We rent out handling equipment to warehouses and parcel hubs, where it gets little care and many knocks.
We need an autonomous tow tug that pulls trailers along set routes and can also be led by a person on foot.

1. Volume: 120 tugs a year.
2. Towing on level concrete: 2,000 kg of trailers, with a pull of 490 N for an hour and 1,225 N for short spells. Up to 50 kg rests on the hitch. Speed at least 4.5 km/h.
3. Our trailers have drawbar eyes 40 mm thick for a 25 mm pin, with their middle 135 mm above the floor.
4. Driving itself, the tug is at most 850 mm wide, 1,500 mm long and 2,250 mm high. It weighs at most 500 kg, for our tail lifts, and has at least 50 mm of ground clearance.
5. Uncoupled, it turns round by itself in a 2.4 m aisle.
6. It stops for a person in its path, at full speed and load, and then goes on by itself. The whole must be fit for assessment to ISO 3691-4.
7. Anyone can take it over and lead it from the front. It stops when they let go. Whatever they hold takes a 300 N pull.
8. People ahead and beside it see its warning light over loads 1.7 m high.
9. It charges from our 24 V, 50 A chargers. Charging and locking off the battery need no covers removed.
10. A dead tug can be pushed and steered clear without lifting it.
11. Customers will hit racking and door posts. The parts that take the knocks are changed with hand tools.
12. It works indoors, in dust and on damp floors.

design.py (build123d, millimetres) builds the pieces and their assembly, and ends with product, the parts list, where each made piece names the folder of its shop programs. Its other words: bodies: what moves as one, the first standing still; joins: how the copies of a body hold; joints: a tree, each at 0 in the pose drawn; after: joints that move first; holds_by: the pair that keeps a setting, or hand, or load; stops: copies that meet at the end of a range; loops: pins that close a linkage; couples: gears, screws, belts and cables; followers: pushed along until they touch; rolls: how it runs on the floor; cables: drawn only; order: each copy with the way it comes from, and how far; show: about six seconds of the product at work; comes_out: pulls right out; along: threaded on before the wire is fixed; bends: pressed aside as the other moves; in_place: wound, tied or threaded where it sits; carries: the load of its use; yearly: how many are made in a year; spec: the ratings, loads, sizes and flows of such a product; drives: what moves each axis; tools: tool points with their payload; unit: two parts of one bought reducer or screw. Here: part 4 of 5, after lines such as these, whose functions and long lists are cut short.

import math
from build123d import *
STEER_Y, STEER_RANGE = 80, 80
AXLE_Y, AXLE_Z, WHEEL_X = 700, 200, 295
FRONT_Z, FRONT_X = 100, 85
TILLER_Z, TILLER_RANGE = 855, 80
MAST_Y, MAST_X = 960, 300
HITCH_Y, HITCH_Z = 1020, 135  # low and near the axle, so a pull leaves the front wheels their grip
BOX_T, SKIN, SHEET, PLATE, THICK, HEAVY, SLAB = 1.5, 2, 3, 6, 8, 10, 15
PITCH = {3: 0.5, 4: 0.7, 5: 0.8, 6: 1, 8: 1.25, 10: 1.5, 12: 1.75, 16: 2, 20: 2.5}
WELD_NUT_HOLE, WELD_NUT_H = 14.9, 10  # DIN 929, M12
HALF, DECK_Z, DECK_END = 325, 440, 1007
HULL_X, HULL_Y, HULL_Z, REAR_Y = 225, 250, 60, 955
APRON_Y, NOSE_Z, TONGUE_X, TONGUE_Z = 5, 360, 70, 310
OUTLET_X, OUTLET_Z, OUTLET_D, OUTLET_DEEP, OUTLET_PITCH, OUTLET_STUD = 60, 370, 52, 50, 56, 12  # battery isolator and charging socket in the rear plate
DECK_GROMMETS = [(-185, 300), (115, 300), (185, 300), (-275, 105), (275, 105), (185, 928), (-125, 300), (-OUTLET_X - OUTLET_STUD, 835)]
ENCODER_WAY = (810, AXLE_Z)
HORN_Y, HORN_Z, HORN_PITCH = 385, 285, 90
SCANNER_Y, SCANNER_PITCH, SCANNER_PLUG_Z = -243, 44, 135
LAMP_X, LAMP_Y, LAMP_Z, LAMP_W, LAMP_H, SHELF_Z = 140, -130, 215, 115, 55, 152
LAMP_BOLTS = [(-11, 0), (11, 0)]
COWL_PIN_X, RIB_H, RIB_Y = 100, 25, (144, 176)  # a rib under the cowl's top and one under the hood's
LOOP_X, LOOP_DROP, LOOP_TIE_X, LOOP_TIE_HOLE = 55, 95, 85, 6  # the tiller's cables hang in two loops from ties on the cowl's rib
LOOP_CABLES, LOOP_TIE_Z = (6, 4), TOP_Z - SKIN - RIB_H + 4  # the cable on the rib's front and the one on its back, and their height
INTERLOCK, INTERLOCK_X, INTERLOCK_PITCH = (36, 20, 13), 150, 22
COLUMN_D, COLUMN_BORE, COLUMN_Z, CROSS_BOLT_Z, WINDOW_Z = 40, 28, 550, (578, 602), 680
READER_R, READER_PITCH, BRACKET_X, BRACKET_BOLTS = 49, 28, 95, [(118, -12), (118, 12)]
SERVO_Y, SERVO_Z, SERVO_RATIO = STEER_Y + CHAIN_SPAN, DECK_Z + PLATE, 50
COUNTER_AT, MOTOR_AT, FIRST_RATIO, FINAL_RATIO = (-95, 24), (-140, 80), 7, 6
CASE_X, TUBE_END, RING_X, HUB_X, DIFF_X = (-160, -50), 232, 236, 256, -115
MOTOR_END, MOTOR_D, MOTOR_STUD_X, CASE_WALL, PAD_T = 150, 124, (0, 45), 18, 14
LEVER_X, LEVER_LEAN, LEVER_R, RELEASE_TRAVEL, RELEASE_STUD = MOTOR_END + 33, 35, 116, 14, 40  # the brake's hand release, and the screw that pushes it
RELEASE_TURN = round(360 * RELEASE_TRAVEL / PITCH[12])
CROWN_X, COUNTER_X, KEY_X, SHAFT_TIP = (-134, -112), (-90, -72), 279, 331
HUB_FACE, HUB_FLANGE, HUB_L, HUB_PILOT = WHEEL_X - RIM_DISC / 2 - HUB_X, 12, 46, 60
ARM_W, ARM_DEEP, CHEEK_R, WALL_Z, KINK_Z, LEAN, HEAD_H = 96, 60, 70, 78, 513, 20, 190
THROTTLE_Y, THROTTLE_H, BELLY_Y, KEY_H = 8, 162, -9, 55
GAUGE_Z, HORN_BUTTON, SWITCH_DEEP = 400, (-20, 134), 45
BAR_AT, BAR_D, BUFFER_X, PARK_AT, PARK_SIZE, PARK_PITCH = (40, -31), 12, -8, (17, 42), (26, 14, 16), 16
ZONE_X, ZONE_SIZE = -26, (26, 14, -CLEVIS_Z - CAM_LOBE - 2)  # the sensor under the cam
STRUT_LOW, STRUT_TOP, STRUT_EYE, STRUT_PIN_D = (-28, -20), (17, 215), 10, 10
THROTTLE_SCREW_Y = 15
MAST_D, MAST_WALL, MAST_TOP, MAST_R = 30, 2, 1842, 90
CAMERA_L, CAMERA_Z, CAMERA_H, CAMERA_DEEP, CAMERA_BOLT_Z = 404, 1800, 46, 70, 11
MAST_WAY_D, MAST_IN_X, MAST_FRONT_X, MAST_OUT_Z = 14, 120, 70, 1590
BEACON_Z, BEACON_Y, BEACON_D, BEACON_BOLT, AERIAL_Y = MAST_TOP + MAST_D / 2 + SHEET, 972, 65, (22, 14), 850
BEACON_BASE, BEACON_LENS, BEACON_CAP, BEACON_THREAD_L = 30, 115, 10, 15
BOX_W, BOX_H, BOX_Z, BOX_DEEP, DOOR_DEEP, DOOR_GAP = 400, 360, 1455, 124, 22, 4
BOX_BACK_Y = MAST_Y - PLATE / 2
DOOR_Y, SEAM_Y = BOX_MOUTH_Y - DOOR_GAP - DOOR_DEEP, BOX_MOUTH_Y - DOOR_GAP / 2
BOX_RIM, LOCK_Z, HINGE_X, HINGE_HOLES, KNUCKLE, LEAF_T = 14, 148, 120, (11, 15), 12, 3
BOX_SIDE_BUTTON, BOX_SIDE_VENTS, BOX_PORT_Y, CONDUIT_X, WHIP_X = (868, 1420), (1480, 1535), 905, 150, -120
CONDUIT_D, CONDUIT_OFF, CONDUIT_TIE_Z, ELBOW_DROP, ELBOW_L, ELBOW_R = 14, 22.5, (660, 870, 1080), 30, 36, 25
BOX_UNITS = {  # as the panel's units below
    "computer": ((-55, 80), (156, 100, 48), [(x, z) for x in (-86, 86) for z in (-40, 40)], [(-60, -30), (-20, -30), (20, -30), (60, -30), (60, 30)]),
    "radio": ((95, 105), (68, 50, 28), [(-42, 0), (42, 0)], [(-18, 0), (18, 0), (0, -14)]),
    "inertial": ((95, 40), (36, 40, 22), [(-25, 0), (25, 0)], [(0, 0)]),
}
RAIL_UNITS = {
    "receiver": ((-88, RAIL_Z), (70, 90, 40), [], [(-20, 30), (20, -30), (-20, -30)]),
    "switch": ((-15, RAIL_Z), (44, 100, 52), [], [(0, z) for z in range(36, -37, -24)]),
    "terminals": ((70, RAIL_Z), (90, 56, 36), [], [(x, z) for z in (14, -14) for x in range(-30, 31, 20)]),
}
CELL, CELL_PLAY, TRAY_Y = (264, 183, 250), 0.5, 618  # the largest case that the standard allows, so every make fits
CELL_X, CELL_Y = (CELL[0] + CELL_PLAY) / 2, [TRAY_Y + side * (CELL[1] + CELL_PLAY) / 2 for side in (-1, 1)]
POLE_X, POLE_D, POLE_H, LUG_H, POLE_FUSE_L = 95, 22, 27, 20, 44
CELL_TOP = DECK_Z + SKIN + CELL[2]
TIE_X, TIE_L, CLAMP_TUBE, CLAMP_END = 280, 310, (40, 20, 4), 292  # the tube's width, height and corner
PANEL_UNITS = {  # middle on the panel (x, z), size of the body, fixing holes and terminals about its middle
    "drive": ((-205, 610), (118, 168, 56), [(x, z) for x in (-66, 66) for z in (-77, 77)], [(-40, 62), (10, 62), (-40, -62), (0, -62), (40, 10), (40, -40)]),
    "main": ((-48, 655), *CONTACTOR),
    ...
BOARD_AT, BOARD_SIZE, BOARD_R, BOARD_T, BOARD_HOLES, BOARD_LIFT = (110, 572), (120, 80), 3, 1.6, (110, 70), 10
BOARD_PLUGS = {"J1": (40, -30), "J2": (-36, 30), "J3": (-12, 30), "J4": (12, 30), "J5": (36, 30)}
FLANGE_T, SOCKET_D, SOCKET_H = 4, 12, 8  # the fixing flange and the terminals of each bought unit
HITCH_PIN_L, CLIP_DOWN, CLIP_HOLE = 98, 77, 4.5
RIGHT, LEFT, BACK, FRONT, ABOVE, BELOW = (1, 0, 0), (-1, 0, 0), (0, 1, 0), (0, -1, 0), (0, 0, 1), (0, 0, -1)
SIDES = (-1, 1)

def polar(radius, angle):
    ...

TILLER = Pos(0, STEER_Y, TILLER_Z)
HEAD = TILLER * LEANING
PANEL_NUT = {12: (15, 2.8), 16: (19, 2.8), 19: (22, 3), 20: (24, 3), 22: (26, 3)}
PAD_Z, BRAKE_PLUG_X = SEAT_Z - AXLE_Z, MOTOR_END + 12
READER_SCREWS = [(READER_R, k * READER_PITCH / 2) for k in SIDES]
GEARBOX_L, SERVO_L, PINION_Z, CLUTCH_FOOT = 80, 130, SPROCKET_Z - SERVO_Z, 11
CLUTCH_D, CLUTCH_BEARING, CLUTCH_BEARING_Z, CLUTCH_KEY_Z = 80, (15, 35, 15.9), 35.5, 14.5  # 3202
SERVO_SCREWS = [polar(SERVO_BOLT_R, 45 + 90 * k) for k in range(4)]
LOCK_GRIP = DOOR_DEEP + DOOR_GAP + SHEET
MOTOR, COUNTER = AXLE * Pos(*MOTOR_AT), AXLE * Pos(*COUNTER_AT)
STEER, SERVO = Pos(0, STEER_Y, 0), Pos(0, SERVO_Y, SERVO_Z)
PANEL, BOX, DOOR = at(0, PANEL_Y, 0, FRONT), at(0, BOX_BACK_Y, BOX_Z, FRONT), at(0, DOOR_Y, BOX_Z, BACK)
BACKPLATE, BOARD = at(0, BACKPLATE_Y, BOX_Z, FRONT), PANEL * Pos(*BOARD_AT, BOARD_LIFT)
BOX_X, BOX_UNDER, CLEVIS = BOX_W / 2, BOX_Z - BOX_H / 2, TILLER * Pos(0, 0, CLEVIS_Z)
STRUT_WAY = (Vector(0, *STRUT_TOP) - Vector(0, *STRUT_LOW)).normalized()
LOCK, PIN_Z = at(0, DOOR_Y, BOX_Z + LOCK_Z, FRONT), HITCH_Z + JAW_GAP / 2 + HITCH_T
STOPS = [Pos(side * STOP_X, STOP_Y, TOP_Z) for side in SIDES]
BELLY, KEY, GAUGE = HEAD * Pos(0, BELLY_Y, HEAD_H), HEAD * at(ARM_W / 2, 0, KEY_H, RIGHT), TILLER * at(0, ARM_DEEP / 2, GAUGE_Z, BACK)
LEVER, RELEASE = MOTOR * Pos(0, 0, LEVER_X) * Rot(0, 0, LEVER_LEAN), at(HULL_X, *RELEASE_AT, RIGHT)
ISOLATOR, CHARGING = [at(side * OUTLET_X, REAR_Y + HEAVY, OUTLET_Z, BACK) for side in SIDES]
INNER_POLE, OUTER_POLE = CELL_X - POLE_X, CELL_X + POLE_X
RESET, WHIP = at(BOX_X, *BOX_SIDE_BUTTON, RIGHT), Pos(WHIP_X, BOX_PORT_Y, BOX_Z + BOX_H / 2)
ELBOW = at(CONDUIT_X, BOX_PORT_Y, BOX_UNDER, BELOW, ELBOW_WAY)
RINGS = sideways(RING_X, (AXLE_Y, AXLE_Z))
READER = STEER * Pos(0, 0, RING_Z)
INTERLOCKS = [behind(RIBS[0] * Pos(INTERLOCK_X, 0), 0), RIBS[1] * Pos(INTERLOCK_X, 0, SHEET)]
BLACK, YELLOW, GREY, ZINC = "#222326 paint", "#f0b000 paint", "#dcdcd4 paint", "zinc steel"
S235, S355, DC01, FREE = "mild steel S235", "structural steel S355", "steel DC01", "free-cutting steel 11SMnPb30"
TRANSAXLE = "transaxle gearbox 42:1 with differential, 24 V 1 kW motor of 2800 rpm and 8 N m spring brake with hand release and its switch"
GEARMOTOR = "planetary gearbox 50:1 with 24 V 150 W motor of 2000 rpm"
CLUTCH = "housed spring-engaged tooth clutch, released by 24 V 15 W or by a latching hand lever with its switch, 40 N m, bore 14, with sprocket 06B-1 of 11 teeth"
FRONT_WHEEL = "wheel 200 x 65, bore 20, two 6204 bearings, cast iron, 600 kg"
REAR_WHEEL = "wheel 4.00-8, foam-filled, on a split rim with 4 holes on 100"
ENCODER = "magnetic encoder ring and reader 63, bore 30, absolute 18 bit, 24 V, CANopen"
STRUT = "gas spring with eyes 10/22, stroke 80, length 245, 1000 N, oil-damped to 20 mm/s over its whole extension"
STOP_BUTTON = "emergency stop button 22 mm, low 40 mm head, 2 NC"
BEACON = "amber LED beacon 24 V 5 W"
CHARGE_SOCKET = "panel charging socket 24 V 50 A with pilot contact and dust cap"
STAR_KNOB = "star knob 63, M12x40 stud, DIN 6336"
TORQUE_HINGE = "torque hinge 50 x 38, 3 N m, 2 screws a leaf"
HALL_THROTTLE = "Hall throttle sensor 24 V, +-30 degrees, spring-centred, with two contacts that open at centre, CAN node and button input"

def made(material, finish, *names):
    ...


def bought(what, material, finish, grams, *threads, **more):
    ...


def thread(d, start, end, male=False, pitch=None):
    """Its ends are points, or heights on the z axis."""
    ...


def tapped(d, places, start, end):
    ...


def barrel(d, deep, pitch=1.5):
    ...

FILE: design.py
def flange_bolt(d, length):
    return bought(f"hex flange bolt M{d} x {length}, class 8.8, zinc plated, DIN 6921", "steel", ZINC, round(0.0062 * d * d * (length + 2 * d), 1), thread(d, -2 * PITCH[d], -length, True))


def flange_nut(d):
    return bought(f"serrated flange nut M{d}, class 8, zinc plated, DIN 6923", "steel", ZINC, round(0.013 * d ** 3, 1), thread(d, 0, d))


def thin_nut(d, pitch=1.5):
    return bought(f"hex lock nut M{d}x{pitch}, {PANEL_NUT[d][0]} across flats", "brass", "nickel", round(0.0085 * PANEL_NUT[d][1] * (0.866 * PANEL_NUT[d][0] ** 2 - 0.785 * d * d), 1), thread(d, 0, PANEL_NUT[d][1], pitch=pitch))


def each(name, count=2, first=1):
    return [f"{name}-{first + k}" for k in range(count)]


def one(*names):
    return [f"{name}-1" for name in names]


def joined(how, piece, *others):
    return [[other, piece, how] for other in others]


def put(way, travel, *copies):
    return {"put": list(copies), "from": list(way), "travel": travel}


def led(path, *copies):
    return {"put": list(copies), "path": [list(move) for move in path]}


def from_sides(name, travel, count=1, first=1, inside=False):
    """The left copies go in from the left and then the right ones from the right, or both from between them."""
    return [put((-side if inside else side, 0, 0), travel, *each(name, count, first + count * (side > 0))) for side in SIDES]


def group(name, *steps):
    return {"group": name, "steps": list(steps)}


def point(place, *local):
    return tuple((place * Pos(*local)).position)


def way(place):
    return tuple(place.z_axis.direction)


def hinge(name, on, moves, place, axis, **more):
    return {"name": name, "type": "hinge", "on": on, "moves": moves, "at": list(place), "axis": list(axis), **more}


def lead(d, *corners, body="frame", finish="black rubber", radius=None):
    """A cable through corners, each rounded at 3.5 diameters unless a radius is given."""
    points, radius = [Vector(corner) for corner in corners], radius or 3.5 * d
    ways = [(b - a).normalized() for a, b in zip(points, points[1:])]
    stations = [(points[0], ways[0])]
    for corner, before, after in zip(points[1:], ways, ways[1:]):
        half = math.radians(before.get_angle(after)) / 2
        reach, middle = radius * math.tan(half), corner + (after - before).normalized() * radius * (1 / math.cos(half) - 1)
        stations += [(corner - before * reach, before), (middle, (before + after).normalized()), (corner + after * reach, after)]
    stations.append((points[-1], ways[-1]))
    return {"d": d, "finish": finish, "through": [[body, [round(v, 2) for v in p], [round(v, 3) for v in w]] for p, w in stations]}


def run(*lengths):
    """One cable from lengths that are fast on different links; it hangs free between them."""
    return {**lengths[0], "through": [station for length in lengths for station in length["through"]]}


def terminal(unit, k):
    frame, units = (PANEL, PANEL_UNITS) if unit in PANEL_UNITS else (BACKPLATE, BOX_UNITS | RAIL_UNITS)
    (x, z), size, _, terminals = units[unit]
    return point(frame, x + terminals[k][0], z + terminals[k][1], size[2] + SOCKET_H)


def plug(name):
    return point(BOARD, *BOARD_PLUGS[name], BOARD_T)


def into(end, y):
    """The last two corners of a cable that comes to a terminal from the front."""
    return (end[0], y, end[2]), end


def patch(d, start, end, y, finish="black rubber"):
    return lead(d, *reversed(into(start, y)), *into(end, y), finish=finish)


def beside(corners, offset):
    """The corners of a cable that runs beside these, at an offset that turns with them."""
    points, offset = [Vector(corner) for corner in corners], Vector(offset)
    ways = [(b - a).normalized() for a, b in zip(points, points[1:])]
    for corner, before, after in zip(points, [ways[0], *ways], [*ways, ways[-1]]):
        offset -= before * offset.dot(before + after) / before.dot(before + after)
        yield corner + offset


POLE_Z, RED = CELL_TOP + LUG_H, "#b02018 rubber"
MOTOR_WAY, SIGNAL_WAY, CONDUIT_WAY, LEFT_WAY, RIGHT_WAY, TAIL_WAY, POWER_WAY, BATTERY_WAY = [Vector(x, y) for x, y in DECK_GROMMETS]
BOX_WIRING, STUD_TIP = BOX_BACK_Y - 115, -OUTLET_DEEP - SOCKET_H


def through(grommet, x, y, *heights):
    return [(grommet.X + x, grommet.Y + y, z) for z in heights]


CONDUIT_CORNERS = [(MAST_X - CONDUIT_OFF, MAST_Y, BOX_UNDER - ELBOW_DROP), (MAST_X - CONDUIT_OFF, MAST_Y, 620), *through(TAIL_WAY, 0, 0, 500, 400),
                   *through(CONDUIT_WAY, 0, 0, 400, terminal("junction", 3)[2]), terminal("junction", 3)]
HOOP_WAY = MAST_R + 7  # along the outer wall, which leaves room to turn into the grommets
MAST_CORNERS = [(MAST_IN_X, MAST_Y, MAST_TOP - MAST_R + HOOP_WAY), *[(MAST_X - MAST_R + x, MAST_Y, MAST_TOP - MAST_R + z) for x, z in [polar(HOOP_WAY, a) for a in range(90, -1, -15)]],
                *[(x, y, MAST_OUT_Z) for x, y in ((MAST_X - MAST_R + HOOP_WAY, MAST_Y), (262, MAST_Y), (248, BOX_PORT_Y), (170, BOX_PORT_Y), (170, BOX_WIRING))]]


def down_hoop(d, entry, offset, end, level):
    """From a grommet in the hoop's top down its right leg, and through the gland to a terminal in the box."""
    _, *corners, last = beside(MAST_CORNERS, offset)
    return lead(d, *entry, *corners, (last.X, level, last.Z), *into(end, level))


def down_column(d, side, y, top, end, level):
    """From the clevis down the column and out of its window, in a loop that leaves the steering its slack up to a tie on the cowl's rib, and to a terminal."""
    x, z, out = 3.5 * side, WINDOW_Z + 2 * y, STEER_Y + 49 + y
    face, low, past = RIB_Y[0] + (SHEET + d / 2 if y > 0 else -d / 2), z - LOOP_DROP, side * (LOOP_TIE_X + 4.5 * d)
    loop = [(x, low + 4 * d), (x, low), (side * LOOP_X, low), (side * LOOP_X, LOOP_TIE_Z), (past, LOOP_TIE_Z), (past, LOOP_TIE_Z - 10 * d)]
    return (lead(d, *top, (x, STEER_Y + y, z), (x, out, z), (x, out, z - 4 * d), body="fork"),
            lead(d, *[(u, face, v) for u, v in loop], *into(end, level)))


def down_tiller(side, head, end, level):
    """It passes in front of the hinge pin, on the inside of the bend, so lowering the tiller slackens it."""
    arm = [point(HEAD, *corner) for corner in (*head, (22 * side, -20, 0))] + [point(TILLER, 22 * side, -14, 440), point(TILLER, 18 * side, -15, 110)]
    return run(lead(6, *arm, body="tiller"), *down_column(6, side, -4, [point(TILLER, 8 * side, -12, -22), point(CLEVIS, 3.5 * side, -4, 4)], end, level))


product = {
    "name": "Autonomous tow tug",
    "yearly": 120,
    "pieces": {
        **made(S235, BLACK, "Deck", "Side plate", "Bulkhead", "Nose floor", "Apron", "Rear plate", "Axle seat", "Left post", "Right post", "Stop plate", "Panel lug", "Hood pin",
               "Bumper bar", "Bumper nose", "Lamp shelf", "Left guard", "Right guard", "Spindle foot", "Fork bridge", "Fork leg", "Clevis base", "Left tiller side", "Right tiller side",
               "Cover lug", "Grip", "Crossbar", "Mast strap", "Box tab", "Mast foot", "Mast socket", "Camera tab", "Beacon plate", "Battery clamp"),
        **made(S355, BLACK, "Head tube", "Spindle", "Stop pin", "Front axle", "Column", "Clevis ear", "Hoop", "Hitch plate", "Hitch jaw"),
        **made(DC01, BLACK, "Tiller front", "Tiller back", "Battery tray"),
        **made(DC01, YELLOW, "Cowl", "Hood", "Hood back", "Edge rib"),
        **made(DC01, GREY, "Box", "Box frame", "Door"),
        **made(S235, ZINC, "Motor plate", "Encoder bracket", "Zone cam", "Short strut spacer", "Long strut spacer"),
        **made(FREE, BLACK, "Guard spacer"),
        **made(FREE, ZINC, "Cowl pillar", "Stop bar"),
        **made("steel C45", ZINC, "Sprocket hub", "Wheel hub"),
        **made("alloy steel 42CrMo4", ZINC, "Hitch pin", "Strut top pin"),
        **made("stainless steel 303", "stainless steel", "Hinge pin", "Throttle shaft"),
        **made("galvanised steel DX51D", ZINC, "Backplate"),
        **made("aluminium 6061-T6", "aluminium", "Heat plate"),
        **made("PA12", "#d0201c plastic", "Throttle knob"),
        **made("foam", "black rubber", "Door gasket"),
        **made("FR4", "green plastic", "Output board"),
        # Traction
        "Transaxle case": bought(TRANSAXLE, "aluminium", "aluminium", 12000, *tapped(3, READER_SCREWS, RING_X, RING_X - 10), *tapped(3, READER_SCREWS, -RING_X, 10 - RING_X)),
        "Differential": bought(TRANSAXLE, "steel", "steel", 4300),
        "Countershaft": bought(TRANSAXLE, "steel", "steel", 1900),
        "Left half shaft": bought(TRANSAXLE, "steel", "steel", 980, thread(20, HUB_X + HUB_L - 2, SHAFT_TIP, True)),
        "Right half shaft": bought(TRANSAXLE, "steel", "steel", 2250, thread(20, HUB_X + HUB_L - 2, SHAFT_TIP, True)),
        "Traction stator": bought(TRANSAXLE, "steel", "black paint", 8000),
        "Traction rotor": bought(TRANSAXLE, "steel", "copper", 5500),
        "Parking brake": bought(TRANSAXLE, "steel", ZINC, 2000),
        "Brake lever": bought(TRANSAXLE, "steel", ZINC, 150),
        "Release knob": bought(STAR_KNOB, "PA6-GF30", "black plastic", 65),
        "Release screw": bought(STAR_KNOB, "steel", ZINC, 53, thread(12, 0, -RELEASE_STUD, True)),
        **{f"{name} bearing {ring} ring": bought(unit, "bearing steel", "steel", round(grams * share))
           for name, unit, grams in (("Axle", TRANSAXLE, 200), ("Countershaft", TRANSAXLE, 106), ("Motor", TRANSAXLE, 65), ("Wheel", FRONT_WHEEL, 106), ("Clutch", CLUTCH, 66))
           for ring, share in (("inner", 0.3), ("outer", 0.7))},
        "Axle seal": bought(TRANSAXLE, "rubber", "black rubber", 28),
        "Encoder ring": bought(ENCODER, "steel", "steel", 230, thread(4, (-22, 0, 14), (-15, 0, 14))),
        "Encoder reader": bought(ENCODER, "zinc", "black plastic", 40),
        "Hub key": bought("key 8 x 7 x 40, DIN 6885 form A", "steel C45", "steel", 17),
        "Rim": bought(REAR_WHEEL, "steel", "#c4c6c4 paint", 2600),
        "Tyre": bought(REAR_WHEEL, "rubber", "#2b2b2b rubber", 7000),
        # Steering
        "Head bearing outer ring": bought("taper roller bearing 30207, 35 x 72 x 18.25", "bearing steel", "steel", 106),
        "Head bearing inner ring": bought("taper roller bearing 30207, 35 x 72 x 18.25", "bearing steel", "steel", 214),
        "Head seal": bought("rotary shaft seal 50 x 72 x 8, type A, nbr", "rubber", "black rubber", 37),
        "Spindle key": bought("key 10 x 8 x 22, DIN 6885 form A", "steel C45", "steel", 12.5),
        "Spindle nut": bought("self-locking bearing nut M35x1.5, 52 x 11", "steel", ZINC, 85, thread(35, 0, 11, pitch=1.5)),
        "Steering sprocket": bought("plate sprocket 06B-1, 44 teeth, bore 54, 4 holes on 74", "steel C45", "steel", 460),
        "Steering chain": bought("roller chain 06B-1, simplex, 80 pitches", "steel", "steel", 312),
        "Steering gearbox housing": bought(GEARMOTOR, "steel", "steel", 900, *tapped(5, SERVO_SCREWS, 0, -12)),
        "Steering gearbox output": bought(GEARMOTOR, "steel", "steel", 620),
        "Steering stator": bought(GEARMOTOR, "steel", "black paint", 1100),
        "Steering rotor": bought(GEARMOTOR, "steel", "copper", 650),
        "Clutch key": bought("key 5 x 5 x 25, DIN 6885 form A", "steel C45", "steel", 4.7),
        "Clutch housing": bought(CLUTCH, "steel", ZINC, 980),
        "Clutch rotor": bought(CLUTCH, "steel", "steel", 165),
        "Clutch sprocket": bought(CLUTCH, "steel", "steel", 190),
        "Front wheel centre": bought(FRONT_WHEEL, "cast iron", "black paint", 3000),
        "Front wheel tread": bought(FRONT_WHEEL, "polyurethane", "#6a6c6c rubber", 850),
        "Leg plug": bought("tube end plug for tube dia. 70 x 5", "LDPE", "black plastic", 20),
        "Wheel bearing spacer": bought(FRONT_WHEEL, "steel", "steel", 67),
        # Tiller
        "Hinge bush": bought("flanged plain bush 16 x 18 x 12, flange 24, plastic", "acetal", "grey plastic", 1.2),
        "Throttle bush": bought("flanged plain bush 10 x 12 x 7, flange 18, plastic", "acetal", "grey plastic", 0.6),
        "Buffer plate": bought("rubber buffer 20 x 20, stud M6 x 10", "steel", ZINC, 7, thread(6, 0, -10, True)),
        "Buffer": bought("rubber buffer 20 x 20, stud M6 x 10", "rubber", "black rubber", 7),
        "Parked sensor": bought("inductive safety sensor 26 x 14 x 16, 24 V, range 4, two OSSD outputs", "PBT", "#e8c818 plastic", 18),
        "Zone sensor": bought("inductive safety sensor 26 x 14 x 28, 24 V, range 4, two OSSD outputs", "PBT", "#e8c818 plastic", 26),
        "Gas spring tube": bought(STRUT, "steel", "black paint", 170),
        "Gas spring rod": bought(STRUT, "steel", "chrome", 95),
        "Column bush": bought("flanged rubber cable bush 22 x 28 x 10", "rubber", "black rubber", 4),
        "Window liner": bought("oval rubber grommet for a 50 x 18 slot in 40 mm tube", "rubber", "black rubber", 3, flexible=True),
        "Grip sleeve": bought("rubber handle grip for 20 mm tube, 105 long", "rubber", "black rubber", 30),
        "Grip plug": bought("tube end plug for tube dia. 20 x 2", "LDPE", "#b8babc plastic", 3),
        "Throttle sensor": bought(HALL_THROTTLE, "PA6", "black plastic", 35, *tapped(4, [(side * THROTTLE_SCREW_Y, 0) for side in SIDES], 0, 10)),
        "Throttle sensor rotor": bought(HALL_THROTTLE, "acetal", "white plastic", 6),
        "Reversing switch": bought("palm switch 22 mm, momentary, 1 NO + 1 NC", "PA6", "black plastic", 34, barrel(22, SWITCH_DEEP)),
        "Reversing switch cap": bought("palm switch 22 mm, momentary, 1 NO + 1 NC", "PC", "#5f7fd0 plastic", 12),
        "Key switch": bought("key switch 22 mm, 3 positions off, hand and auto, 3 NO", "zinc", "chrome", 65, barrel(22, SWITCH_DEEP)),
        "Charge gauge": bought("battery charge gauge 22 mm, 24 V", "PC", "black plastic", 18, barrel(22, 30)),
        # Body and power
        "Grommet": bought("rubber grommet for a 40 mm hole, 40 x 32, 6 mm panel", "rubber", "black rubber", 9, flexible=True),
        "Column grommet": bought("rubber grommet for a 48 mm hole, 48 x 41, 2 mm panel", "rubber", "black rubber", 8, flexible=True),
        "Hand pull": bought("snap-in recessed pull 96 x 42", "PA6", "black plastic", 16),
        "Hood switch": bought("coded magnetic safety switch 24 V, 2 NO, range 8", "PBT", "#c02820 plastic", 16),
        "Hood magnet": bought("coded magnet for the safety switch", "PBT", "#c02820 plastic", 18),
        "Stop button body": bought(STOP_BUTTON, "PA6", "black plastic", 14, barrel(22, 13)),
        "Stop button head": bought(STOP_BUTTON, "PC", "#c81e1e plastic", 16),
        "Stop button contacts": bought(STOP_BUTTON, "PA6", "grey plastic", 36),
        "Hitch clip": bought("R-clip 4 mm, for a 25 mm pin, DIN11024, zinc-plated", "spring steel", ZINC, 19, flexible=True),
        "Battery": bought("sealed lead battery 6 V 220 Ah, size GC2", "lead", "#3c4046 plastic", 29000),
        "Pole boot": bought("rubber terminal boot for a 22 mm battery post", "rubber", "black rubber", 12),
        "Pole fuse": bought("battery post clamp with 150 A fuse and insulating cover", "PA6", "#c02820 plastic", 150),
        "Traction controller": bought("DC motor controller 24 V 150 A with brake output, precharge and CAN", "aluminium", "black plastic", 1100),
        "Main contactor": bought("DC contactor 24 V 150 A with mirror contact", "PBT", "black plastic", 480),
        "Fuse holder": bought("fuse holder with 150 A through bar, 15 A control fuse, 15 A steering fuse and 5 A key fuse", "PA6", "#30343c plastic", 180),
        "Negative bar": bought("insulated busbar 150 A with four terminal studs", "PA6", "black plastic", 110),
        "Battery disconnect": bought("two-pole rotary battery isolator 48 V 250 A, for a 53 mm panel hole", "PA6", "#c02820 plastic", 405),
        "Charging socket": bought(CHARGE_SOCKET, "PA6", "black plastic", 170),
        "Socket cap": bought(CHARGE_SOCKET, "rubber", "black rubber", 18),
        "Safety controller": bought("safety controller 24 V 6 W with 24 inputs, 4 outputs, two relays, speed monitor and CAN", "PC", "#e8c818 plastic", 620),
        "Steering controller": bought("servo drive 24 V 20 A with CAN and safe torque off", "aluminium", "blue paint", 300),
        "Converter": bought("isolated DC converter 24 V to 24 V, 200 W, with remote on input", "aluminium", "aluminium", 620),
        "Junction box": bought("terminal box with 14 cable glands and 16 A spring terminals", "PC", "light grey plastic", 450),
        "Board standoff": bought("brass standoff M3 x 10 with a 6 mm stud", "brass", "brass", 2.2, thread(3, -0.75, -6, True), thread(3, BOARD_LIFT, BOARD_LIFT - 6)),
        "Horn": bought("disc horn 24 V 36 W", "steel", "black paint", 320, *tapped(8, [(0, k * HORN_PITCH / 2) for k in SIDES], 0, 10)),
        # Sensors and lamps
        "Scanner": bought("safety laser scanner 24 V 4 W, 270 degrees, 3 m field", "aluminium", "black paint", 260, *tapped(5, [(side * SCANNER_PITCH / 2, 0) for side in SIDES], 0, -12)),
        "Scanner hood": bought("safety laser scanner 24 V 4 W, 270 degrees, 3 m field", "PC", "#14161c plastic", 40),
        "Lamp": bought("LED work lamp 24 V 12 W", "aluminium", "#55585a paint", 420, *tapped(6, LAMP_BOLTS, 0, 14)),
        "Lamp lens": bought("LED work lamp 24 V 12 W", "PC", "clear", 16),
        "Camera": bought("stereo navigation camera 12 W, powered over Ethernet", "aluminium", "black paint", 1700,
                         *[thread(6, (side * CAMERA_L / 2, 0, k * CAMERA_BOLT_Z), (side * (CAMERA_L / 2 - 12), 0, k * CAMERA_BOLT_Z)) for side in SIDES for k in SIDES]),
        "Camera lens": bought("stereo navigation camera 12 W, powered over Ethernet", "glass", "#101828 plastic", 4),
        "Beacon base": bought(BEACON, "ABS", "black plastic", 90, *tapped(5, [(side * BEACON_BOLT[0], BEACON_BOLT[1]) for side in SIDES], 0, BEACON_THREAD_L)),
        "Beacon LED": bought(BEACON, "FR4", "white plastic", 20),
        "Beacon lens": bought(BEACON, "PC", "#f07810 plastic", 60),
        "Beacon hood": bought(BEACON, "ABS", "black plastic", 70),
        "Aerial": bought("dome aerial for positioning radio", "ASA", "black plastic", 140, *tapped(5, [(side * BEACON_BOLT[0], 0) for side in SIDES], 0, BEACON_THREAD_L)),
        "Mast grommet": bought("rubber grommet for a 14 mm hole in 30 mm tube", "rubber", "black rubber", 1.2, flexible=True),
        **{name: bought("cable tie 200 x 4.8", "PA6", "black plastic", 1.2, flexible=True) for name in ("Conduit tie", "Loop tie")},
        # Control box
        "Computer": bought("fanless computer 24 V 25 W with CAN", "aluminium", "aluminium", 1200),
        "Radio": bought("wireless network client 24 V 4 W", "aluminium", "blue paint", 180),
        "Inertial sensor": bought("inertial measuring unit 5 V", "aluminium", "#d06018 paint", 55),
        "Rail": bought("DIN rail 35 x 7.5, 310 long", "steel", ZINC, 110),
        "Positioning receiver": bought("positioning radio receiver 24 V 3 W with Ethernet, rail clip", "aluminium", "black paint", 240),
        "Network hub": bought("Ethernet hub 24 V 3 W, 3 ports with power over Ethernet, rail clip", "PC", "#485058 plastic", 190),
        "Terminal block": bought("fused terminal block 24 V, rail clip", "PA6", "grey plastic", 210),
        **{name: bought("push button 22 mm, momentary, 1 NO", "PA6", "black plastic", 30, barrel(22, 32)) for name in ("Reset button", "Horn button")},
        "Vent": bought("membrane vent plug M12 x 1.5", "PA6", "light grey plastic", 2.5, barrel(12, 8)),
        "Box washer": bought("bonded sealing washer M6, 6.7 x 11 x 1", "steel", ZINC, 0.5),
        "Gland": bought("nylon cable gland M16 x 1.5 with an insert for three cables", "PA6", "black plastic", 7, barrel(16, 8)),
        "Whip aerial": bought("whip aerial 2.4 GHz, M12 x 1.5 foot", "TPE", "black plastic", 22, barrel(12, 10)),
        "Conduit elbow": bought("conduit elbow M20 x 1.5 for 14 mm conduit", "PA6", "light grey plastic", 16, barrel(20, 10)),
        "Hinge fixed leaf": bought(TORQUE_HINGE, "stainless steel", "stainless steel", 53),
        "Hinge moving leaf": bought(TORQUE_HINGE, "stainless steel", "stainless steel", 31),
        "Lock barrel": bought("cam lock 19 x 29, cam 28", "zinc", "chrome", 26, barrel(19, LOCK_GRIP - 0.2, 1)),
        "Lock plug": bought("cam lock 19 x 29, cam 28", "zinc", "chrome", 22),
        "Lock cam": bought("cam lock 19 x 29, cam 28", "steel", ZINC, 15),
        # Fasteners; those that go into tapped holes are set with thread locker
        **{name: flange_bolt(12, 40) for name in ("Corner bolt", "Hitch bolt")},
        **{name: flange_bolt(12, 35) for name in ("Tail bolt", "Fork bolt")},
        **{name: flange_bolt(12, 30) for name in ("Guard bolt", "Spacer bolt", "Axle bolt", "Wheel stud")},
        **{name: flange_nut(12) for name in ("Corner nut", "Tail nut", "Wheel nut")},
        **{name: bought("hex weld nut M12, DIN 929", "steel", BLACK, 16, thread(12, 0, WELD_NUT_H)) for name in ("Fork nut", "Release nut")},
        "Bumper pin": bought("slotted spring pin ISO 8752 8 x 16, heavy duty", "spring steel", "blackened steel", 3.4),
        **{name: flange_nut(8) for name in ("Mast nut", "Tie rod nut")},
        "Pillar bolt": flange_bolt(10, 20), "Mast bolt": flange_bolt(8, 25), "Lamp bolt": flange_bolt(6, 16), "Horn bolt": flange_bolt(8, 16),
        "Motor plate bolt": flange_bolt(6, 12), "Bracket bolt": flange_bolt(6, 12),
        "Switch nut": thin_nut(22), "Fitting nut": thin_nut(12), "Gland nut": thin_nut(16), "Elbow nut": thin_nut(20), "Lock nut": thin_nut(19, 1),
        **{name: {"bought": size} for name, size in {
            "Hub nut": "ISO7040 M20", "Hub washer": "ISO7089 M20", "Front axle nut": "ISO7040 M16", "Front axle washer": "ISO7089 M16",
            "Column bolt": "ISO4017 M8x30", "Release stop nut": "ISO4035 M12", "Strut screw": "ISO7380 M6x16", "Strut pin": "ISO2338 10x80",
            "Panel bolt": "ISO4017 M8x16", "Panel washer": "ISO7089 M8", "Tie rod": f"ROD M8x{TIE_L}", "Ring set screw": "ISO4026 M4x6",
            "Cam set screw": "ISO4026 M5x8", "Levelling screw": "ISO4026 M5x12", "Zone sensor screw": "ISO4762 M3x16", "Outlet screw": "ISO4762 M5x12",
            "Reader screw": "ISO4762 M3x16", "Parked sensor screw": "ISO4762 M3x16", "Board screw": "ISO4762 M3x6", "Panel unit screw": "ISO4762 M5x12", "Beacon screw": "ISO4762 M5x16",
            "Steering drive screw": "ISO4762 M5x16", "Sprocket screw": "ISO4762 M6x16", "Hood switch screw": "ISO4762 M3x12",
            "Box unit screw": "ISO7380 M4x8", "Hinge screw": "ISO7380 M4x8", "Throttle sensor screw": "ISO7380 M4x12", "Knob screw": "ISO7380 M4x16",
            "Cover screw": "ISO7380 M5x10", "Backplate screw": "ISO7380 M5x10", "Scanner screw": "ISO7380 M5x20", "Box screw": "ISO7380 M6x10", "Camera screw": "ISO7380 M6x12",
            "Stop bar screw": "ISO7380 M6x16", "Hinge pin screw": "ISO7380 M8x20", "Box standoff": "STANDOFF M5x10", "Hinge nut": "CLINCH M4"}.items()},
    },
    "bodies": {  # buttons, key, isolator and brake work inside their bought units and have no joints here
        "frame": ["Deck-1"],
        **{f"{hand} wheel": [f"{hand.title()} half shaft-1", *each("Axle bearing inner ring", 2, 2 * k - 1), *each("Wheel stud", 4, 4 * k - 3), *each("Wheel nut", 4, 4 * k - 3),
                             *[f"{name}-{k}" for name in ("Encoder ring", "Ring set screw", "Hub key", "Wheel hub", "Hub washer", "Hub nut", "Rim", "Tyre")]] for k, hand in ((1, "left"), (2, "right"))},
        "differential": one("Differential"),
        "countershaft": ["Countershaft-1", *each("Countershaft bearing inner ring")],
        "traction rotor": ["Traction rotor-1", *each("Motor bearing inner ring")],
        "release screw": one("Release knob", "Release screw", "Release stop nut"),
        "brake lever": one("Brake lever"),
        "fork": [*one("Spindle", "Spindle foot", "Stop pin", "Spindle key", "Sprocket hub", "Steering sprocket", "Spindle nut", "Fork bridge", "Fork leg", "Leg plug", "Front axle", "Column", "Column bush", "Window liner", "Clevis base",
                      "Buffer plate", "Buffer", "Parked sensor", "Zone sensor", "Strut pin"), "Encoder ring-3", "Ring set screw-3", *each("Sprocket screw", 4), *each("Wheel bearing inner ring", 4),
                 *[copy for name in ("Head bearing inner ring", "Fork bolt", "Fork nut", "Wheel bearing spacer", "Front axle washer", "Front axle nut", "Column bolt", "Clevis ear",
                                     "Hinge bush", "Parked sensor screw", "Zone sensor screw", "Short strut spacer") for copy in each(name)]],
        **{f"{hand} front wheel": [f"Front wheel centre-{k}", f"Front wheel tread-{k}", *each("Wheel bearing outer ring", 2, 2 * k - 1)] for k, hand in ((1, "left"), (2, "right"))},
        "steering pinion": one("Steering gearbox output", "Clutch key", "Clutch rotor", "Clutch sprocket", "Clutch bearing inner ring"),  # springs keep the clutch engaged; it opens only for hand steering
        "steering rotor": one("Steering rotor"),
        "tiller": [*one("Left tiller side", "Right tiller side", "Tiller front", "Tiller back", "Hinge pin", "Stop bar", "Strut top pin", "Throttle sensor", "Reversing switch",
                        "Reversing switch cap", "Key switch", "Charge gauge", "Horn button", "Zone cam", "Cam set screw"), *each("Cover lug", 4), *each("Cover screw", 8), *each("Switch nut", 3), "Switch nut-7",
                   *[copy for name in ("Grip", "Grip sleeve", "Grip plug", "Hinge pin screw", "Stop bar screw", "Strut screw", "Long strut spacer", "Throttle bush", "Throttle sensor screw") for copy in each(name)]],
        "throttle": [*one("Throttle shaft", "Throttle sensor rotor"), *each("Throttle knob"), *each("Knob screw")],
        "strut tube": one("Gas spring tube"),
        "strut rod": one("Gas spring rod"),
        "door": [*one("Door", "Lock barrel", "Lock nut"), "Box frame-2", *each("Hinge moving leaf"), *each("Hinge screw", 4, 5), *each("Hinge nut", 4, 5)],
        "lock": one("Lock plug", "Lock cam"),
        "hitch pin": one("Hitch pin"),
        "hitch clip": one("Hitch clip"),
    },
    "joins": [  # the welds are MIG fillets; the corners of sheet are TIG welded and ground
        *joined("weld", "Deck-1", *each("Side plate"), *one("Bulkhead", "Apron", "Rear plate", "Head tube", "Left post", "Right post", "Battery tray"), *each("Panel lug"), *each("Hood pin", 6)),
        *[join for k in (1, 2) for join in joined("weld", f"Side plate-{k}", *one("Bulkhead", "Nose floor", "Apron", "Rear plate"), f"Axle seat-{k}")],
        *joined("weld", "Nose floor-1", *one("Head tube", "Bulkhead", "Apron")), *joined("weld", "Stop plate-1", *one("Head tube", "Apron")),
        *joined("weld", "Bumper bar-1", *each("Bumper nose"), "Lamp shelf-1"),
        *joined("weld", "Hitch plate-1", *each("Hitch jaw")),
        *joined("weld", "Spindle foot-1", "Spindle-1", "Stop pin-1"),
        *joined("weld", "Fork leg-1", "Fork bridge-1", "Front axle-1"), *joined("weld", "Fork bridge-1", *each("Fork nut")), *joined("weld", "Side plate-2", "Release nut-1"),
        *joined("weld", "Clevis base-1", "Column-1", *each("Clevis ear")),
        *[join for k, hand in ((1, "Left"), (2, "Right")) for join in joined("weld", f"{hand} tiller side-1", "Tiller front-1", f"Grip-{k}", *each("Cover lug", 4))], *joined("weld", "Grip-1", "Grip-2"),
        *joined("weld", "Hoop-1", *one("Crossbar", "Mast strap", "Beacon plate"), *each("Mast socket"), *each("Camera tab")),
        *joined("weld", "Crossbar-1", *each("Box tab")), *[join for k in (1, 2) for join in joined("weld", f"Mast foot-{k}", f"Mast socket-{k}")],
        *joined("weld", "Hood-1", "Hood back-1", "Edge rib-2"), *joined("weld", "Cowl-1", "Edge rib-1"),
        *joined("weld", "Box-1", "Box frame-1"), *joined("weld", "Door-1", "Box frame-2"),
        *joined("press", "Head tube-1", *each("Head bearing outer ring"), *each("Head seal")),
        *joined("press", "Spindle-1", "Head bearing inner ring-1"), *joined("press", "Fork leg-1", "Leg plug-1"), *joined("press", "Column-1", "Column bush-1"),
        *[join for k in (1, 2) for join in joined("press", f"Clevis ear-{k}", f"Hinge bush-{k}", "Strut pin-1")],
        *[join for k in (1, 2) for join in joined("press", f"Grip-{k}", f"Grip sleeve-{k}", f"Grip plug-{k}")],
        *joined("press", "Left tiller side-1", "Throttle bush-1"), *joined("press", "Right tiller side-1", "Throttle bush-2"),
        *joined("press", "Box-1", *each("Box standoff", 4), *each("Hinge nut", 4)), *joined("press", "Door-1", *each("Hinge nut", 4, 5)),  # they are self-clinching
        *[join for hand, k in (("Left", 1), ("Right", 3)) for piece in (f"{hand} post-1", "Bumper bar-1") for join in joined("press", piece, *each("Bumper pin", 2, k))],
        *[join for boot, k in enumerate((1, 2, 3, 4, 1, 3, 2), 1) for join in joined("press", f"Battery-{k}", f"Pole boot-{boot}")], *joined("clamp", "Battery-4", "Pole fuse-1"),
        *joined("press", "Charging socket-1", "Socket cap-1"),
        *joined("snap", "Hood-1", *each("Hand pull")),
        *joined("glue", "Box frame-1", "Door gasket-1"),
        *joined("clamp", "Rail-1", *one("Positioning receiver", "Network hub", "Terminal block")),
        *joined("rests", "Deck-1", "Hood-1"),
        *joined("tie", "Hoop-1", *each("Conduit tie", 3)), *joined("tie", "Edge rib-1", *each("Loop tie")),
    ],
    "joints": [
        hinge("left wheel", "frame", "left wheel", (-WHEEL_X, AXLE_Y, AXLE_Z), RIGHT),
        hinge("right wheel", "frame", "right wheel", (WHEEL_X, AXLE_Y, AXLE_Z), RIGHT),
        hinge("traction", "frame", "differential", (DIFF_X, AXLE_Y, AXLE_Z), RIGHT),
        hinge("countershaft", "frame", "countershaft", point(COUNTER, 0, 0, DIFF_X), RIGHT),
        hinge("traction rotor", "frame", "traction rotor", point(MOTOR, 0, 0, 0), RIGHT),
        {"name": "brake release", "type": "screw", "on": "frame", "moves": "release screw", "at": list(point(RELEASE, 0, 0, 0)), "axis": list(LEFT), "pitch": PITCH[12], "range": [0, RELEASE_TURN]},
        hinge("brake lever", "frame", "brake lever", point(LEVER, 0, 0, 0), tuple(-LEVER.x_axis.direction), range=[0, 6]),
        hinge("steering", "frame", "fork", (0, STEER_Y, NOSE_Z), ABOVE, range=[-STEER_RANGE, STEER_RANGE]),
        hinge("steering pinion", "frame", "steering pinion", (0, SERVO_Y, DECK_Z), ABOVE),
        hinge("steering rotor", "frame", "steering rotor", (0, SERVO_Y, DECK_Z - GEARBOX_L), ABOVE),
        hinge("left front wheel", "fork", "left front wheel", (-FRONT_X, STEER_Y, FRONT_Z), RIGHT),
        hinge("right front wheel", "fork", "right front wheel", (FRONT_X, STEER_Y, FRONT_Z), RIGHT),
        hinge("tiller", "fork", "tiller", (0, STEER_Y, TILLER_Z), RIGHT, range=[0, TILLER_RANGE], holds_by="hand"),  # the gas spring lifts it and keeps it upright
        hinge("strut swing", "tiller", "strut tube", point(TILLER, 0, *STRUT_TOP), RIGHT),
        {"name": "strut stroke", "type": "slide", "on": "strut tube", "moves": "strut rod", "at": list(point(TILLER, 0, *STRUT_LOW)), "axis": list(STRUT_WAY), "range": [0, 74]},
        hinge("throttle", "tiller", "throttle", point(HEAD, 0, THROTTLE_Y, THROTTLE_H), RIGHT, range=[-30, 30], holds_by="hand"),  # the sensor's spring centres it
        hinge("lock", "door", "lock", point(LOCK, 0, 0, 0), BACK, range=[0, 90], holds_by=["Lock plug-1", "Lock barrel-1"]),
        hinge("door", "frame", "door", (0, SEAM_Y, BOX_UNDER - KNUCKLE / 2), RIGHT, range=[0, 180], after={"lock": 90}, holds_by=["Hinge moving leaf-1", "Hinge fixed leaf-1"]),  # 6 N m against the door's 4.7
        {"name": "hitch clip", "type": "slide", "on": "hitch pin", "moves": "hitch clip", "at": [0, HITCH_Y, PIN_Z - CLIP_DOWN], "axis": list(LEFT), "range": [0, 90], "comes_out": True, "holds_by": ["Hitch clip-1", "Hitch pin-1"]},
        {"name": "hitch pin", "type": "slide", "on": "frame", "moves": "hitch pin", "at": [0, HITCH_Y, PIN_Z], "axis": list(ABOVE), "range": [0, 105], "comes_out": True, "after": {"hitch clip": 90}, "holds_by": "hand"},
    ],
    "stops": [
        {"joint": "tiller", "at": 0, "between": ["Stop bar-1", "Clevis ear-1"]},
        {"joint": "tiller", "at": TILLER_RANGE, "between": ["Stop bar-1", "Clevis ear-1"]},
        {"joint": "brake release", "at": 0, "between": ["Release stop nut-1", "Release nut-1"]},
        {"joint": "brake release", "at": RELEASE_TURN, "between": ["Release knob-1", "Side plate-2"]},
        {"joint": "door", "at": 180, "between": ["Hinge moving leaf-1", "Hinge fixed leaf-1"]},
    ],
    "followers": [{"joint": "brake lever", "between": ["Brake lever-1", "Release screw-1"], "toward": -1}],  # the brake's own springs return it
    "bends": [["Hitch clip-1", "Hitch pin-1"], ["Buffer-1", "Stop bar-1"]],
    "loops": [{"between": ["strut rod", "fork"], "at": list(point(TILLER, 0, *STRUT_LOW)), "axis": list(RIGHT)}],
    "couples": [
        *[{"follows": f"{hand} wheel", "drive": "traction", "ratio": 1, "between": [f"{hand.title()} half shaft-1", "Differential-1"], "unit": True} for hand in ("left", "right")],  # in a curve the two differ
        {"follows": "countershaft", "drive": "traction", "ratio": -FINAL_RATIO, "between": ["Countershaft-1", "Differential-1"], "unit": True},
        {"follows": "traction rotor", "drive": "countershaft", "ratio": -FIRST_RATIO, "between": ["Traction rotor-1", "Countershaft-1"], "unit": True},
        {"follows": "steering pinion", "drive": "steering", "between": ["Clutch sprocket-1", "Steering sprocket-1"], "belt": "Steering chain-1"},
        {"follows": "steering rotor", "drive": "steering pinion", "ratio": SERVO_RATIO, "between": ["Steering rotor-1", "Steering gearbox output-1"], "unit": True},
    ],
    "rolls": {"along": list(FRONT), "wheels": [["left wheel", "Tyre-1"], ["right wheel", "Tyre-2"], ["left front wheel", "Front wheel tread-1"], ["right front wheel", "Front wheel tread-2"]],
              "driven_by": "left wheel"},
    "drives": [
        {"joint": "traction", "by": ["Traction stator-1", "Traction rotor-1"], "rated": 125, "peak": 290, "speed": 396, "brake": True},  # both wheels together: 3.4 N m x 42 x 0.9 at 52 A; the peak takes 120 A
        {"joint": "steering", "by": ["Steering stator-1", "Steering rotor-1"], "rated": 60, "peak": 100, "speed": 60, "brake": False},  # the controller limits the peak
    ],
    "tools": [{"on": "Hitch jaw-1", "at": [0, HITCH_Y, HITCH_Z], "payload_kg": 50}],
    # Rails. Battery, 24 V 220 Ah, in 25 mm2 (120 A peak): 150 A fuse on the plus pole, isolator, fuse holder and both contactors in series
    #   to the traction controller. All return by the negative bar; the chassis carries no current. The charging socket hangs on the isolator.
    #   Steering, 15 A fuse ahead of the contactors: the steering controller, which so holds the course while the tug brakes.
    #   Key, battery voltage, 5 A fuse: through the junction box to the charge gauge and the key, which switches on the converter
    #   and the traction controller's logic and precharge.
    #   Control, 24 V 8 A (6.5 A used): 15 A fuse and isolated converter to the junction box, whose plain terminals feed the safety controller,
    #   the output board, the encoders, the throttle and, up the conduit, the terminal block in the box (2 A).
    # Traction motor (52 A, 120 A peak): traction controller. Steering motor (5 A, 8 A peak): steering controller.
    # Lamps (0.5 A each), beacon (0.2 A), horn (1.5 A): one fused output each of the output board, on CAN commands.
    # CAN: computer, both motor controllers, safety controller, output board, three encoders, and the throttle with the horn button.
    # Safety controller, inputs: two channels each from stop buttons, hood switch, scanner, parked sensor, zone sensor, reversing switch, throttle and
    #   the key's hand and auto contacts; one each from the mirror contacts, the release switches of brake and clutch, the socket's pilot and the reset button.
    #   Outputs: each contactor's coil, the steering's torque off, the clutch (0.6 A), and two relays in series in the brake's lead (1.1 A).
    #   Stop button or hood: both contactors and the brake's lead open at once, the steering's torque 2 s later; the reset button ends it.
    #   Auto, only with the tiller parked: forward, and 0.3 m/s in tight turns. A person in the scanner's field brings a watched electric stop,
    #   then the brake; the tug goes on by itself 2 s after the field is clear.
    #   Hand: the clutch is opened and the speed limited to 0.4 m/s. Only while the tiller is between 12 and 70 degrees, and the throttle is
    #   turned or the reversing switch pressed, is the drive live and the scanner muted; otherwise the tug brakes.
    #   A plugged charger or a released brake bars driving in both modes, and a clutch released by hand bars it in auto.
    # The conduit's cable has 8 cores of 0.75 mm2: supply, CAN, beacon and reset button. In the hoop run the camera's Ethernet to the hub,
    #   which powers it, the aerial's coax to the positioning receiver, and the beacon's lead to the terminal block.
    # A cable of several cores is one line, and of the ties that hold cables to the frame only the mast's and the steering loops' are drawn
    "cables": [
        # batteries in series, isolator and charging socket
        *[lead(10, *[(side * OUTER_POLE, y, POLE_Z + rise) for y, rise in ((CELL_Y[0] + POLE_D / 2, 0), (CELL_Y[0] + 30, 0), (TRAY_Y - 28, 14), (TRAY_Y + 28, 14), (CELL_Y[1] - 30, 0), (CELL_Y[1] - POLE_D / 2, 0))])
          for side in SIDES],
        lead(10, (POLE_D / 2 - INNER_POLE, CELL_Y[0], POLE_Z), (INNER_POLE - POLE_D / 2, CELL_Y[0], POLE_Z)),

        *[lead(10, (side * INNER_POLE, CELL_Y[1] + start, POLE_Z), (side * INNER_POLE, 816, POLE_Z), *through(BATTERY_WAY, 0, 7 * side, 490, OUTLET_Z + side * OUTLET_STUD),
               point(ISOLATOR, -OUTLET_STUD, -side * OUTLET_STUD, STUD_TIP), finish=finish) for side, start, finish in ((-1, POLE_D / 2, "black rubber"), (1, POLE_FUSE_L, RED))],
        *[lead(10, point(ISOLATOR, OUTLET_STUD + SOCKET_D / 2, -side * OUTLET_STUD, STUD_TIP + 2), point(CHARGING, -OUTLET_STUD - SOCKET_D / 2, -side * OUTLET_STUD, STUD_TIP + 2), finish=finish)
          for side, finish in ((-1, "black rubber"), (1, RED))],
        *[lead(10, *reversed(into(point(ISOLATOR, OUTLET_STUD, -side * OUTLET_STUD, STUD_TIP), 780)), (POWER_WAY.X + x, 420, OUTLET_Z + side * OUTLET_STUD),
               *through(POWER_WAY, x, y, OUTLET_Z + side * OUTLET_STUD, 455), *into(terminal(*end), level), finish=finish)
          for side, x, y, end, level, finish in ((-1, -3, -8, ("minus", 3), 205, "black rubber"), (1, 4, 7, ("fuse", 0), 315, RED))],
        # power panel
        lead(10, *[Vector(terminal(unit, k)) + Vector(side * SOCKET_D / 2, 2) for unit, k, side in (("main", 1, -1), ("second", 0, 1))], finish=RED),
        *[patch(d, terminal(*start), terminal(*end), y, RED) for d, start, end, y in (
            (10, ("fuse", 1), ("main", 0), 280), (10, ("second", 1), ("drive", 1), 290), (6, ("fuse", 4), ("servo", 3), 290), (6, ("fuse", 2), ("converter", 0), 315),
            (4, ("fuse", 3), ("junction", 12), 195))],
        *[patch(d, terminal(*start), terminal(*end), y) for d, start, end, y in (
            (10, ("minus", 0), ("drive", 0), 255), (6, ("minus", 1), ("servo", 0), 335), (6, ("minus", 2), ("converter", 2), 280),
            (6, ("converter", 1), ("junction", 6), 280), (4, ("converter", 3), ("junction", 5), 325))],
        # motors, brake and clutch
        lead(10, *reversed(into(terminal("drive", 2), 295)), *through(MOTOR_WAY, -8, -2, 478, 280), (-110, 425, 280), *into(point(MOTOR, -14 - MOTOR_D / 2, 0, MOTOR_STUD_X[0]), 425), finish=RED),
        lead(10, *reversed(into(terminal("drive", 3), 295)), *through(MOTOR_WAY, 4, -7, 478, 310), (-80, 400, 310), *into(point(MOTOR, -14 - MOTOR_D / 2, 0, MOTOR_STUD_X[1]), 400)),
        lead(5, *reversed(into(point(MOTOR, -62, 0, BRAKE_PLUG_X), 455)), (SIGNAL_WAY.X, 400, 340), *through(SIGNAL_WAY, 0, 0, 340, 530), *into(terminal("safety", 12), 310)),
        lead(7, point(SERVO, 18, 0, -PLATE - GEARBOX_L - SERVO_L - SOCKET_H), (18, SERVO_Y, 185), *through(SIGNAL_WAY, 7, 7, 185, 560), *into(terminal("servo", 2), 307)),
        lead(4, point(SERVO, *polar(CLUTCH_D / 2 + 6, -45), 25), point(SERVO, *polar(90, -45), 25), point(SERVO, *polar(90, -45), 90), *into(terminal("safety", 10), 280)),
        # encoders
        *[lead(4.5, point(place, READER_R + 12, 0, 5), (side * (RING_X + 5), *ENCODER_WAY), (side * 150, *ENCODER_WAY), (side * 150, ENCODER_WAY[0], 408 + 6 * side), (SIGNAL_WAY.X - 7, 420, 408 + 6 * side),
               *through(SIGNAL_WAY, -7, 7 * side, 408 + 6 * side, terminal("junction", k)[2]), terminal("junction", k)) for place, side, k in zip(RINGS, SIDES, (0, 7))],
        lead(4.5, point(READER, READER_R + 12, 0, 5), point(READER, 150, 0, 5), *into(terminal("junction", 8), 265)),
        # control and safety
        *[patch(d, terminal(*start), terminal(*end), y) for d, start, end, y in (
            (5, ("drive", 4), ("junction", 2), 225), (5, ("servo", 1), ("junction", 4), 290), (8, ("safety", 6), ("junction", 1), 280), (4, ("safety", 5), ("servo", 4), 250),
            (5, ("safety", 0), ("second", 2), 250), (5, ("safety", 3), ("main", 2), 310), (5, ("safety", 7), ("drive", 5), 310))],
        patch(6, terminal("junction", 10), plug("J1"), 330),
        patch(4, plug("J4"), terminal("junction", 13), 335),
        *[lead(5, point(place, 5, 0, -47), point(place, 5, 0, -90), (side * 150, 185, 600), *into(terminal("safety", k), y)) for place, side, k, y in zip(STOPS, SIDES, (1, 2), (330, 295))],
        lead(4, point(INTERLOCKS[0], 0, INTERLOCK[1] / 2, INTERLOCK[2] / 2), point(INTERLOCKS[0], 0, 90, INTERLOCK[2] / 2), *into(terminal("safety", 4), 320)),
        lead(4, *reversed(into(point(CHARGING, OUTLET_STUD, 0, STUD_TIP), 500)), (SIGNAL_WAY.X, 400, OUTLET_Z), *through(SIGNAL_WAY, 0, 11, OUTLET_Z, 530), *into(terminal("safety", 13), 320)),
        # horn, lamps and scanner
        lead(4, (HULL_X - PLATE - 42, HORN_Y, HORN_Z), (150, HORN_Y, HORN_Z), (150, SIGNAL_WAY.Y - 7, HORN_Z), *through(SIGNAL_WAY, 7, -7, HORN_Z, 540), *into(plug("J5"), 330)),
        *[lead(5, (side * 185, LAMP_Y + LAMP_H / 2, LAMP_Z), (side * 185, -60, LAMP_Z), (side * 235, 0, LAMP_Z), *through(grommet, -7 * side, 0, LAMP_Z, 560), *into(plug(name), y))
          for side, grommet, name, y in ((-1, LEFT_WAY, "J2", 340), (1, RIGHT_WAY, "J3", 265))],
        lead(6, (0, SCANNER_Y + 53, SCANNER_PLUG_Z), (0, -160, SCANNER_PLUG_Z), (140, -150, SCANNER_PLUG_Z), (270, -20, SCANNER_PLUG_Z), *through(RIGHT_WAY, 6, 0, SCANNER_PLUG_Z, 520), *into(terminal("safety", 11), 325)),
        # tiller: the throttle's cable, the key's, which also serves gauge and reversing switch, and the two sensors'
        down_tiller(1, [(30, 2, THROTTLE_H - 15), (30, 2, 120), (28, -20, 85)], terminal("junction", 9), 265),
        down_tiller(-1, [(ARM_W / 2 - SWITCH_DEEP, 0, KEY_H), (-22, 0, KEY_H), (-22, -20, 25)], terminal("junction", 11), 230),
        run(*down_column(4, 1, 5, [point(CLEVIS, PARK_AT[0], PARK_AT[1] - PARK_SIZE[1] / 2, 12), point(CLEVIS, 3.5, 5, 12)], terminal("safety", 9), 300)),
        run(*down_column(4, -1, 5, [point(CLEVIS, ZONE_X + ZONE_SIZE[1] / 2, 5, 18), point(CLEVIS, -3.5, 5, 18)], terminal("safety", 8), 325)),
        *[lead(3, *[point(HEAD, *corner) for corner in corners], body="tiller") for corners in (
            ((0, BELLY_Y, HEAD_H - SWITCH_DEEP), (0, BELLY_Y, 125), (16, 0, 95), (16, 0, KEY_H + 11)),
            ((HORN_BUTTON[0], ARM_DEEP / 2 - 32, HORN_BUTTON[1]), (HORN_BUTTON[0], -18, HORN_BUTTON[1]), (39, -18, HORN_BUTTON[1] - 6), (39, -6, THROTTLE_H - 15)))],
        lead(3, point(GAUGE, 0, 0, -30), point(GAUGE, 0, 0, -46), point(HEAD, 0, -19, 0), point(HEAD, 12, -12, 22), point(HEAD, 16, 0, KEY_H - 11), body="tiller"),
        # mast
        lead(CONDUIT_D, point(ELBOW, ELBOW_L, 0, ELBOW_DROP), *CONDUIT_CORNERS, finish="#b4b6b0 plastic"),
        run(lead(8, *reversed(into(terminal("terminals", 7), BOX_WIRING)), (CONDUIT_X, BOX_WIRING, BOX_UNDER + 45), point(ELBOW, 0, 0, -45), point(ELBOW, 0, 0, ELBOW_DROP),
                 point(ELBOW, ELBOW_L - 4, 0, ELBOW_DROP), radius=ELBOW_R), lead(8, point(ELBOW, ELBOW_L + 4, 0, ELBOW_DROP), *CONDUIT_CORNERS, radius=3.5 * CONDUIT_D)),  # inside the conduit
        down_hoop(5, [(MAST_IN_X, MAST_Y, CAMERA_Z + CAMERA_H / 2), (MAST_IN_X, MAST_Y, MAST_TOP + 5.5)], (0, 0, -1.5), terminal("switch", 0), 845),
        down_hoop(3, [point(Pos(0, BEACON_Y, BEACON_Z), *polar(BEACON_D / 2 + 3, -45), 11), *[(MAST_FRONT_X - 2, y, z) for y, z in ((905, BEACON_Z + 11), (905, MAST_TOP), (MAST_Y + 1.7, MAST_TOP))],
                      (MAST_IN_X - 20, MAST_Y + 1.7, MAST_TOP + 9.3)], (0, 1.7, 2.3), terminal("terminals", 3), 865),
        down_hoop(3, [(0, AERIAL_Y, BEACON_Z), (0, AERIAL_Y, MAST_TOP), *[(MAST_FRONT_X + 2, y, MAST_TOP) for y in (890, MAST_Y - 1.7)], (MAST_IN_X - 20, MAST_Y - 1.7, MAST_TOP + 9.3)],
                  (0, -1.7, 2.3), terminal("receiver", 0), 855),
        # inside the box
        lead(3, point(WHIP, 0, 0, -10), point(WHIP, 0, 0, -30), (WHIP_X, BOX_WIRING, BOX_Z + BOX_H / 2 - 30), *into(terminal("radio", 1), BOX_WIRING)),
        lead(4, point(RESET, 0, 0, -32), point(RESET, 0, 0, -50), *into(terminal("terminals", 6), BOX_SIDE_BUTTON[0])),
        *[patch(5, terminal(*start), terminal(*end), y, "grey rubber") for start, end, y in (
            (("terminals", 0), ("switch", 2), 865), (("terminals", 1), ("computer", 3), 865), (("terminals", 2), ("radio", 2), 875), (("terminals", 4), ("receiver", 2), 850),
            (("switch", 1), ("computer", 1), 865), (("switch", 3), ("receiver", 1), 855), (("computer", 4), ("radio", 0), 865), (("computer", 2), ("inertial", 0), 825))],
    ],
    "order": [
        # the chassis is welded; each weldment is coated before anything is fitted to it
        {"put": ["Deck-1"]}, put(ABOVE, 30, *each("Hood pin", 6)), put(BELOW, 100, *each("Side plate")), put(LEFT, 20, "Release nut-1"), put(BELOW, 400, "Bulkhead-1"), put(BELOW, 320, "Nose floor-1"), put(BELOW, 200, "Head tube-1"),
        put(FRONT, 60, "Apron-1"), put(BELOW, 40, "Stop plate-1"), put(BACK, 60, "Rear plate-1"), *from_sides("Axle seat", 180), put(BELOW, 100, "Left post-1", "Right post-1"),
        put(ABOVE, 60, *each("Panel lug"), "Battery tray-1"), put(ABOVE, 30, *each("Grommet", len(DECK_GROMMETS), 3)), *from_sides("Grommet", 20),
        put(ABOVE, 60, *each("Tie rod")), put(ABOVE, 300, *each("Tie rod nut")), put(BELOW, 30, *each("Tie rod nut", 2, 3)),
        # steering head and fork
        put(BELOW, 60, "Head bearing outer ring-1", "Head bearing inner ring-1"), put(BELOW, 30, "Head seal-1"),
        group("fork", {"put": ["Fork bridge-1"]}, put(BELOW, 20, *each("Fork nut")), put(BELOW, 60, "Fork leg-1"), put(RIGHT, 200, "Front axle-1"), put(BELOW, 20, "Leg plug-1"),
              group("spindle", {"put": ["Spindle-1"]}, put(BELOW, 40, "Spindle foot-1"), put(ABOVE, 40, "Stop pin-1")), put(ABOVE, 30, "@spindle"), put(ABOVE, 50, *each("Fork bolt")),
              *[put((side, 0, 0), 110, f"Front wheel centre-{k}", f"Front wheel tread-{k}", f"Wheel bearing spacer-{k}", *each("Wheel bearing inner ring", 2, 2 * k - 1), *each("Wheel bearing outer ring", 2, 2 * k - 1))
                for side, k in zip(SIDES, (1, 2))], *from_sides("Front axle washer", 40), *from_sides("Front axle nut", 40)),
        put(BELOW, 340, "@fork"),
        put(ABOVE, 180, "Head bearing outer ring-2", "Head bearing inner ring-2"), led([(8, 0, 0), (0, 0, 150)], "Spindle key-1"), put(ABOVE, 150, "Head seal-2"), put(ABOVE, 150, "Sprocket hub-1"),
        put(ABOVE, 130, "Steering sprocket-1"), put(ABOVE, 40, *each("Sprocket screw", 4)), put(ABOVE, 120, "Spindle nut-1"),
        # steering drive
        group("steering drive", {"put": ["Motor plate-1"]}, put(BELOW, 90, *one("Steering gearbox housing", "Steering gearbox output", "Steering stator", "Steering rotor")),
              put(ABOVE, 30, *each("Steering drive screw", 4)), put(RIGHT, 30, "Clutch key-1"), put(ABOVE, 80, *one("Clutch housing", "Clutch rotor", "Clutch sprocket", "Clutch bearing inner ring", "Clutch bearing outer ring")),
              put(ABOVE, 30, *each("Steering drive screw", 2, 5))),
        put(ABOVE, 240, "@steering drive"), {"put": ["Steering chain-1"], "in_place": "wound"}, put(ABOVE, 30, *each("Motor plate bolt", 4)),  # a connecting link closes the chain
        put(RIGHT, 60, "Encoder bracket-1"), put(ABOVE, 30, *each("Bracket bolt")), put(ABOVE, 100, "Encoder ring-3", "Encoder reader-3"), put(LEFT, 30, "Ring set screw-3"), put(ABOVE, 30, *each("Reader screw", 2, 5)),
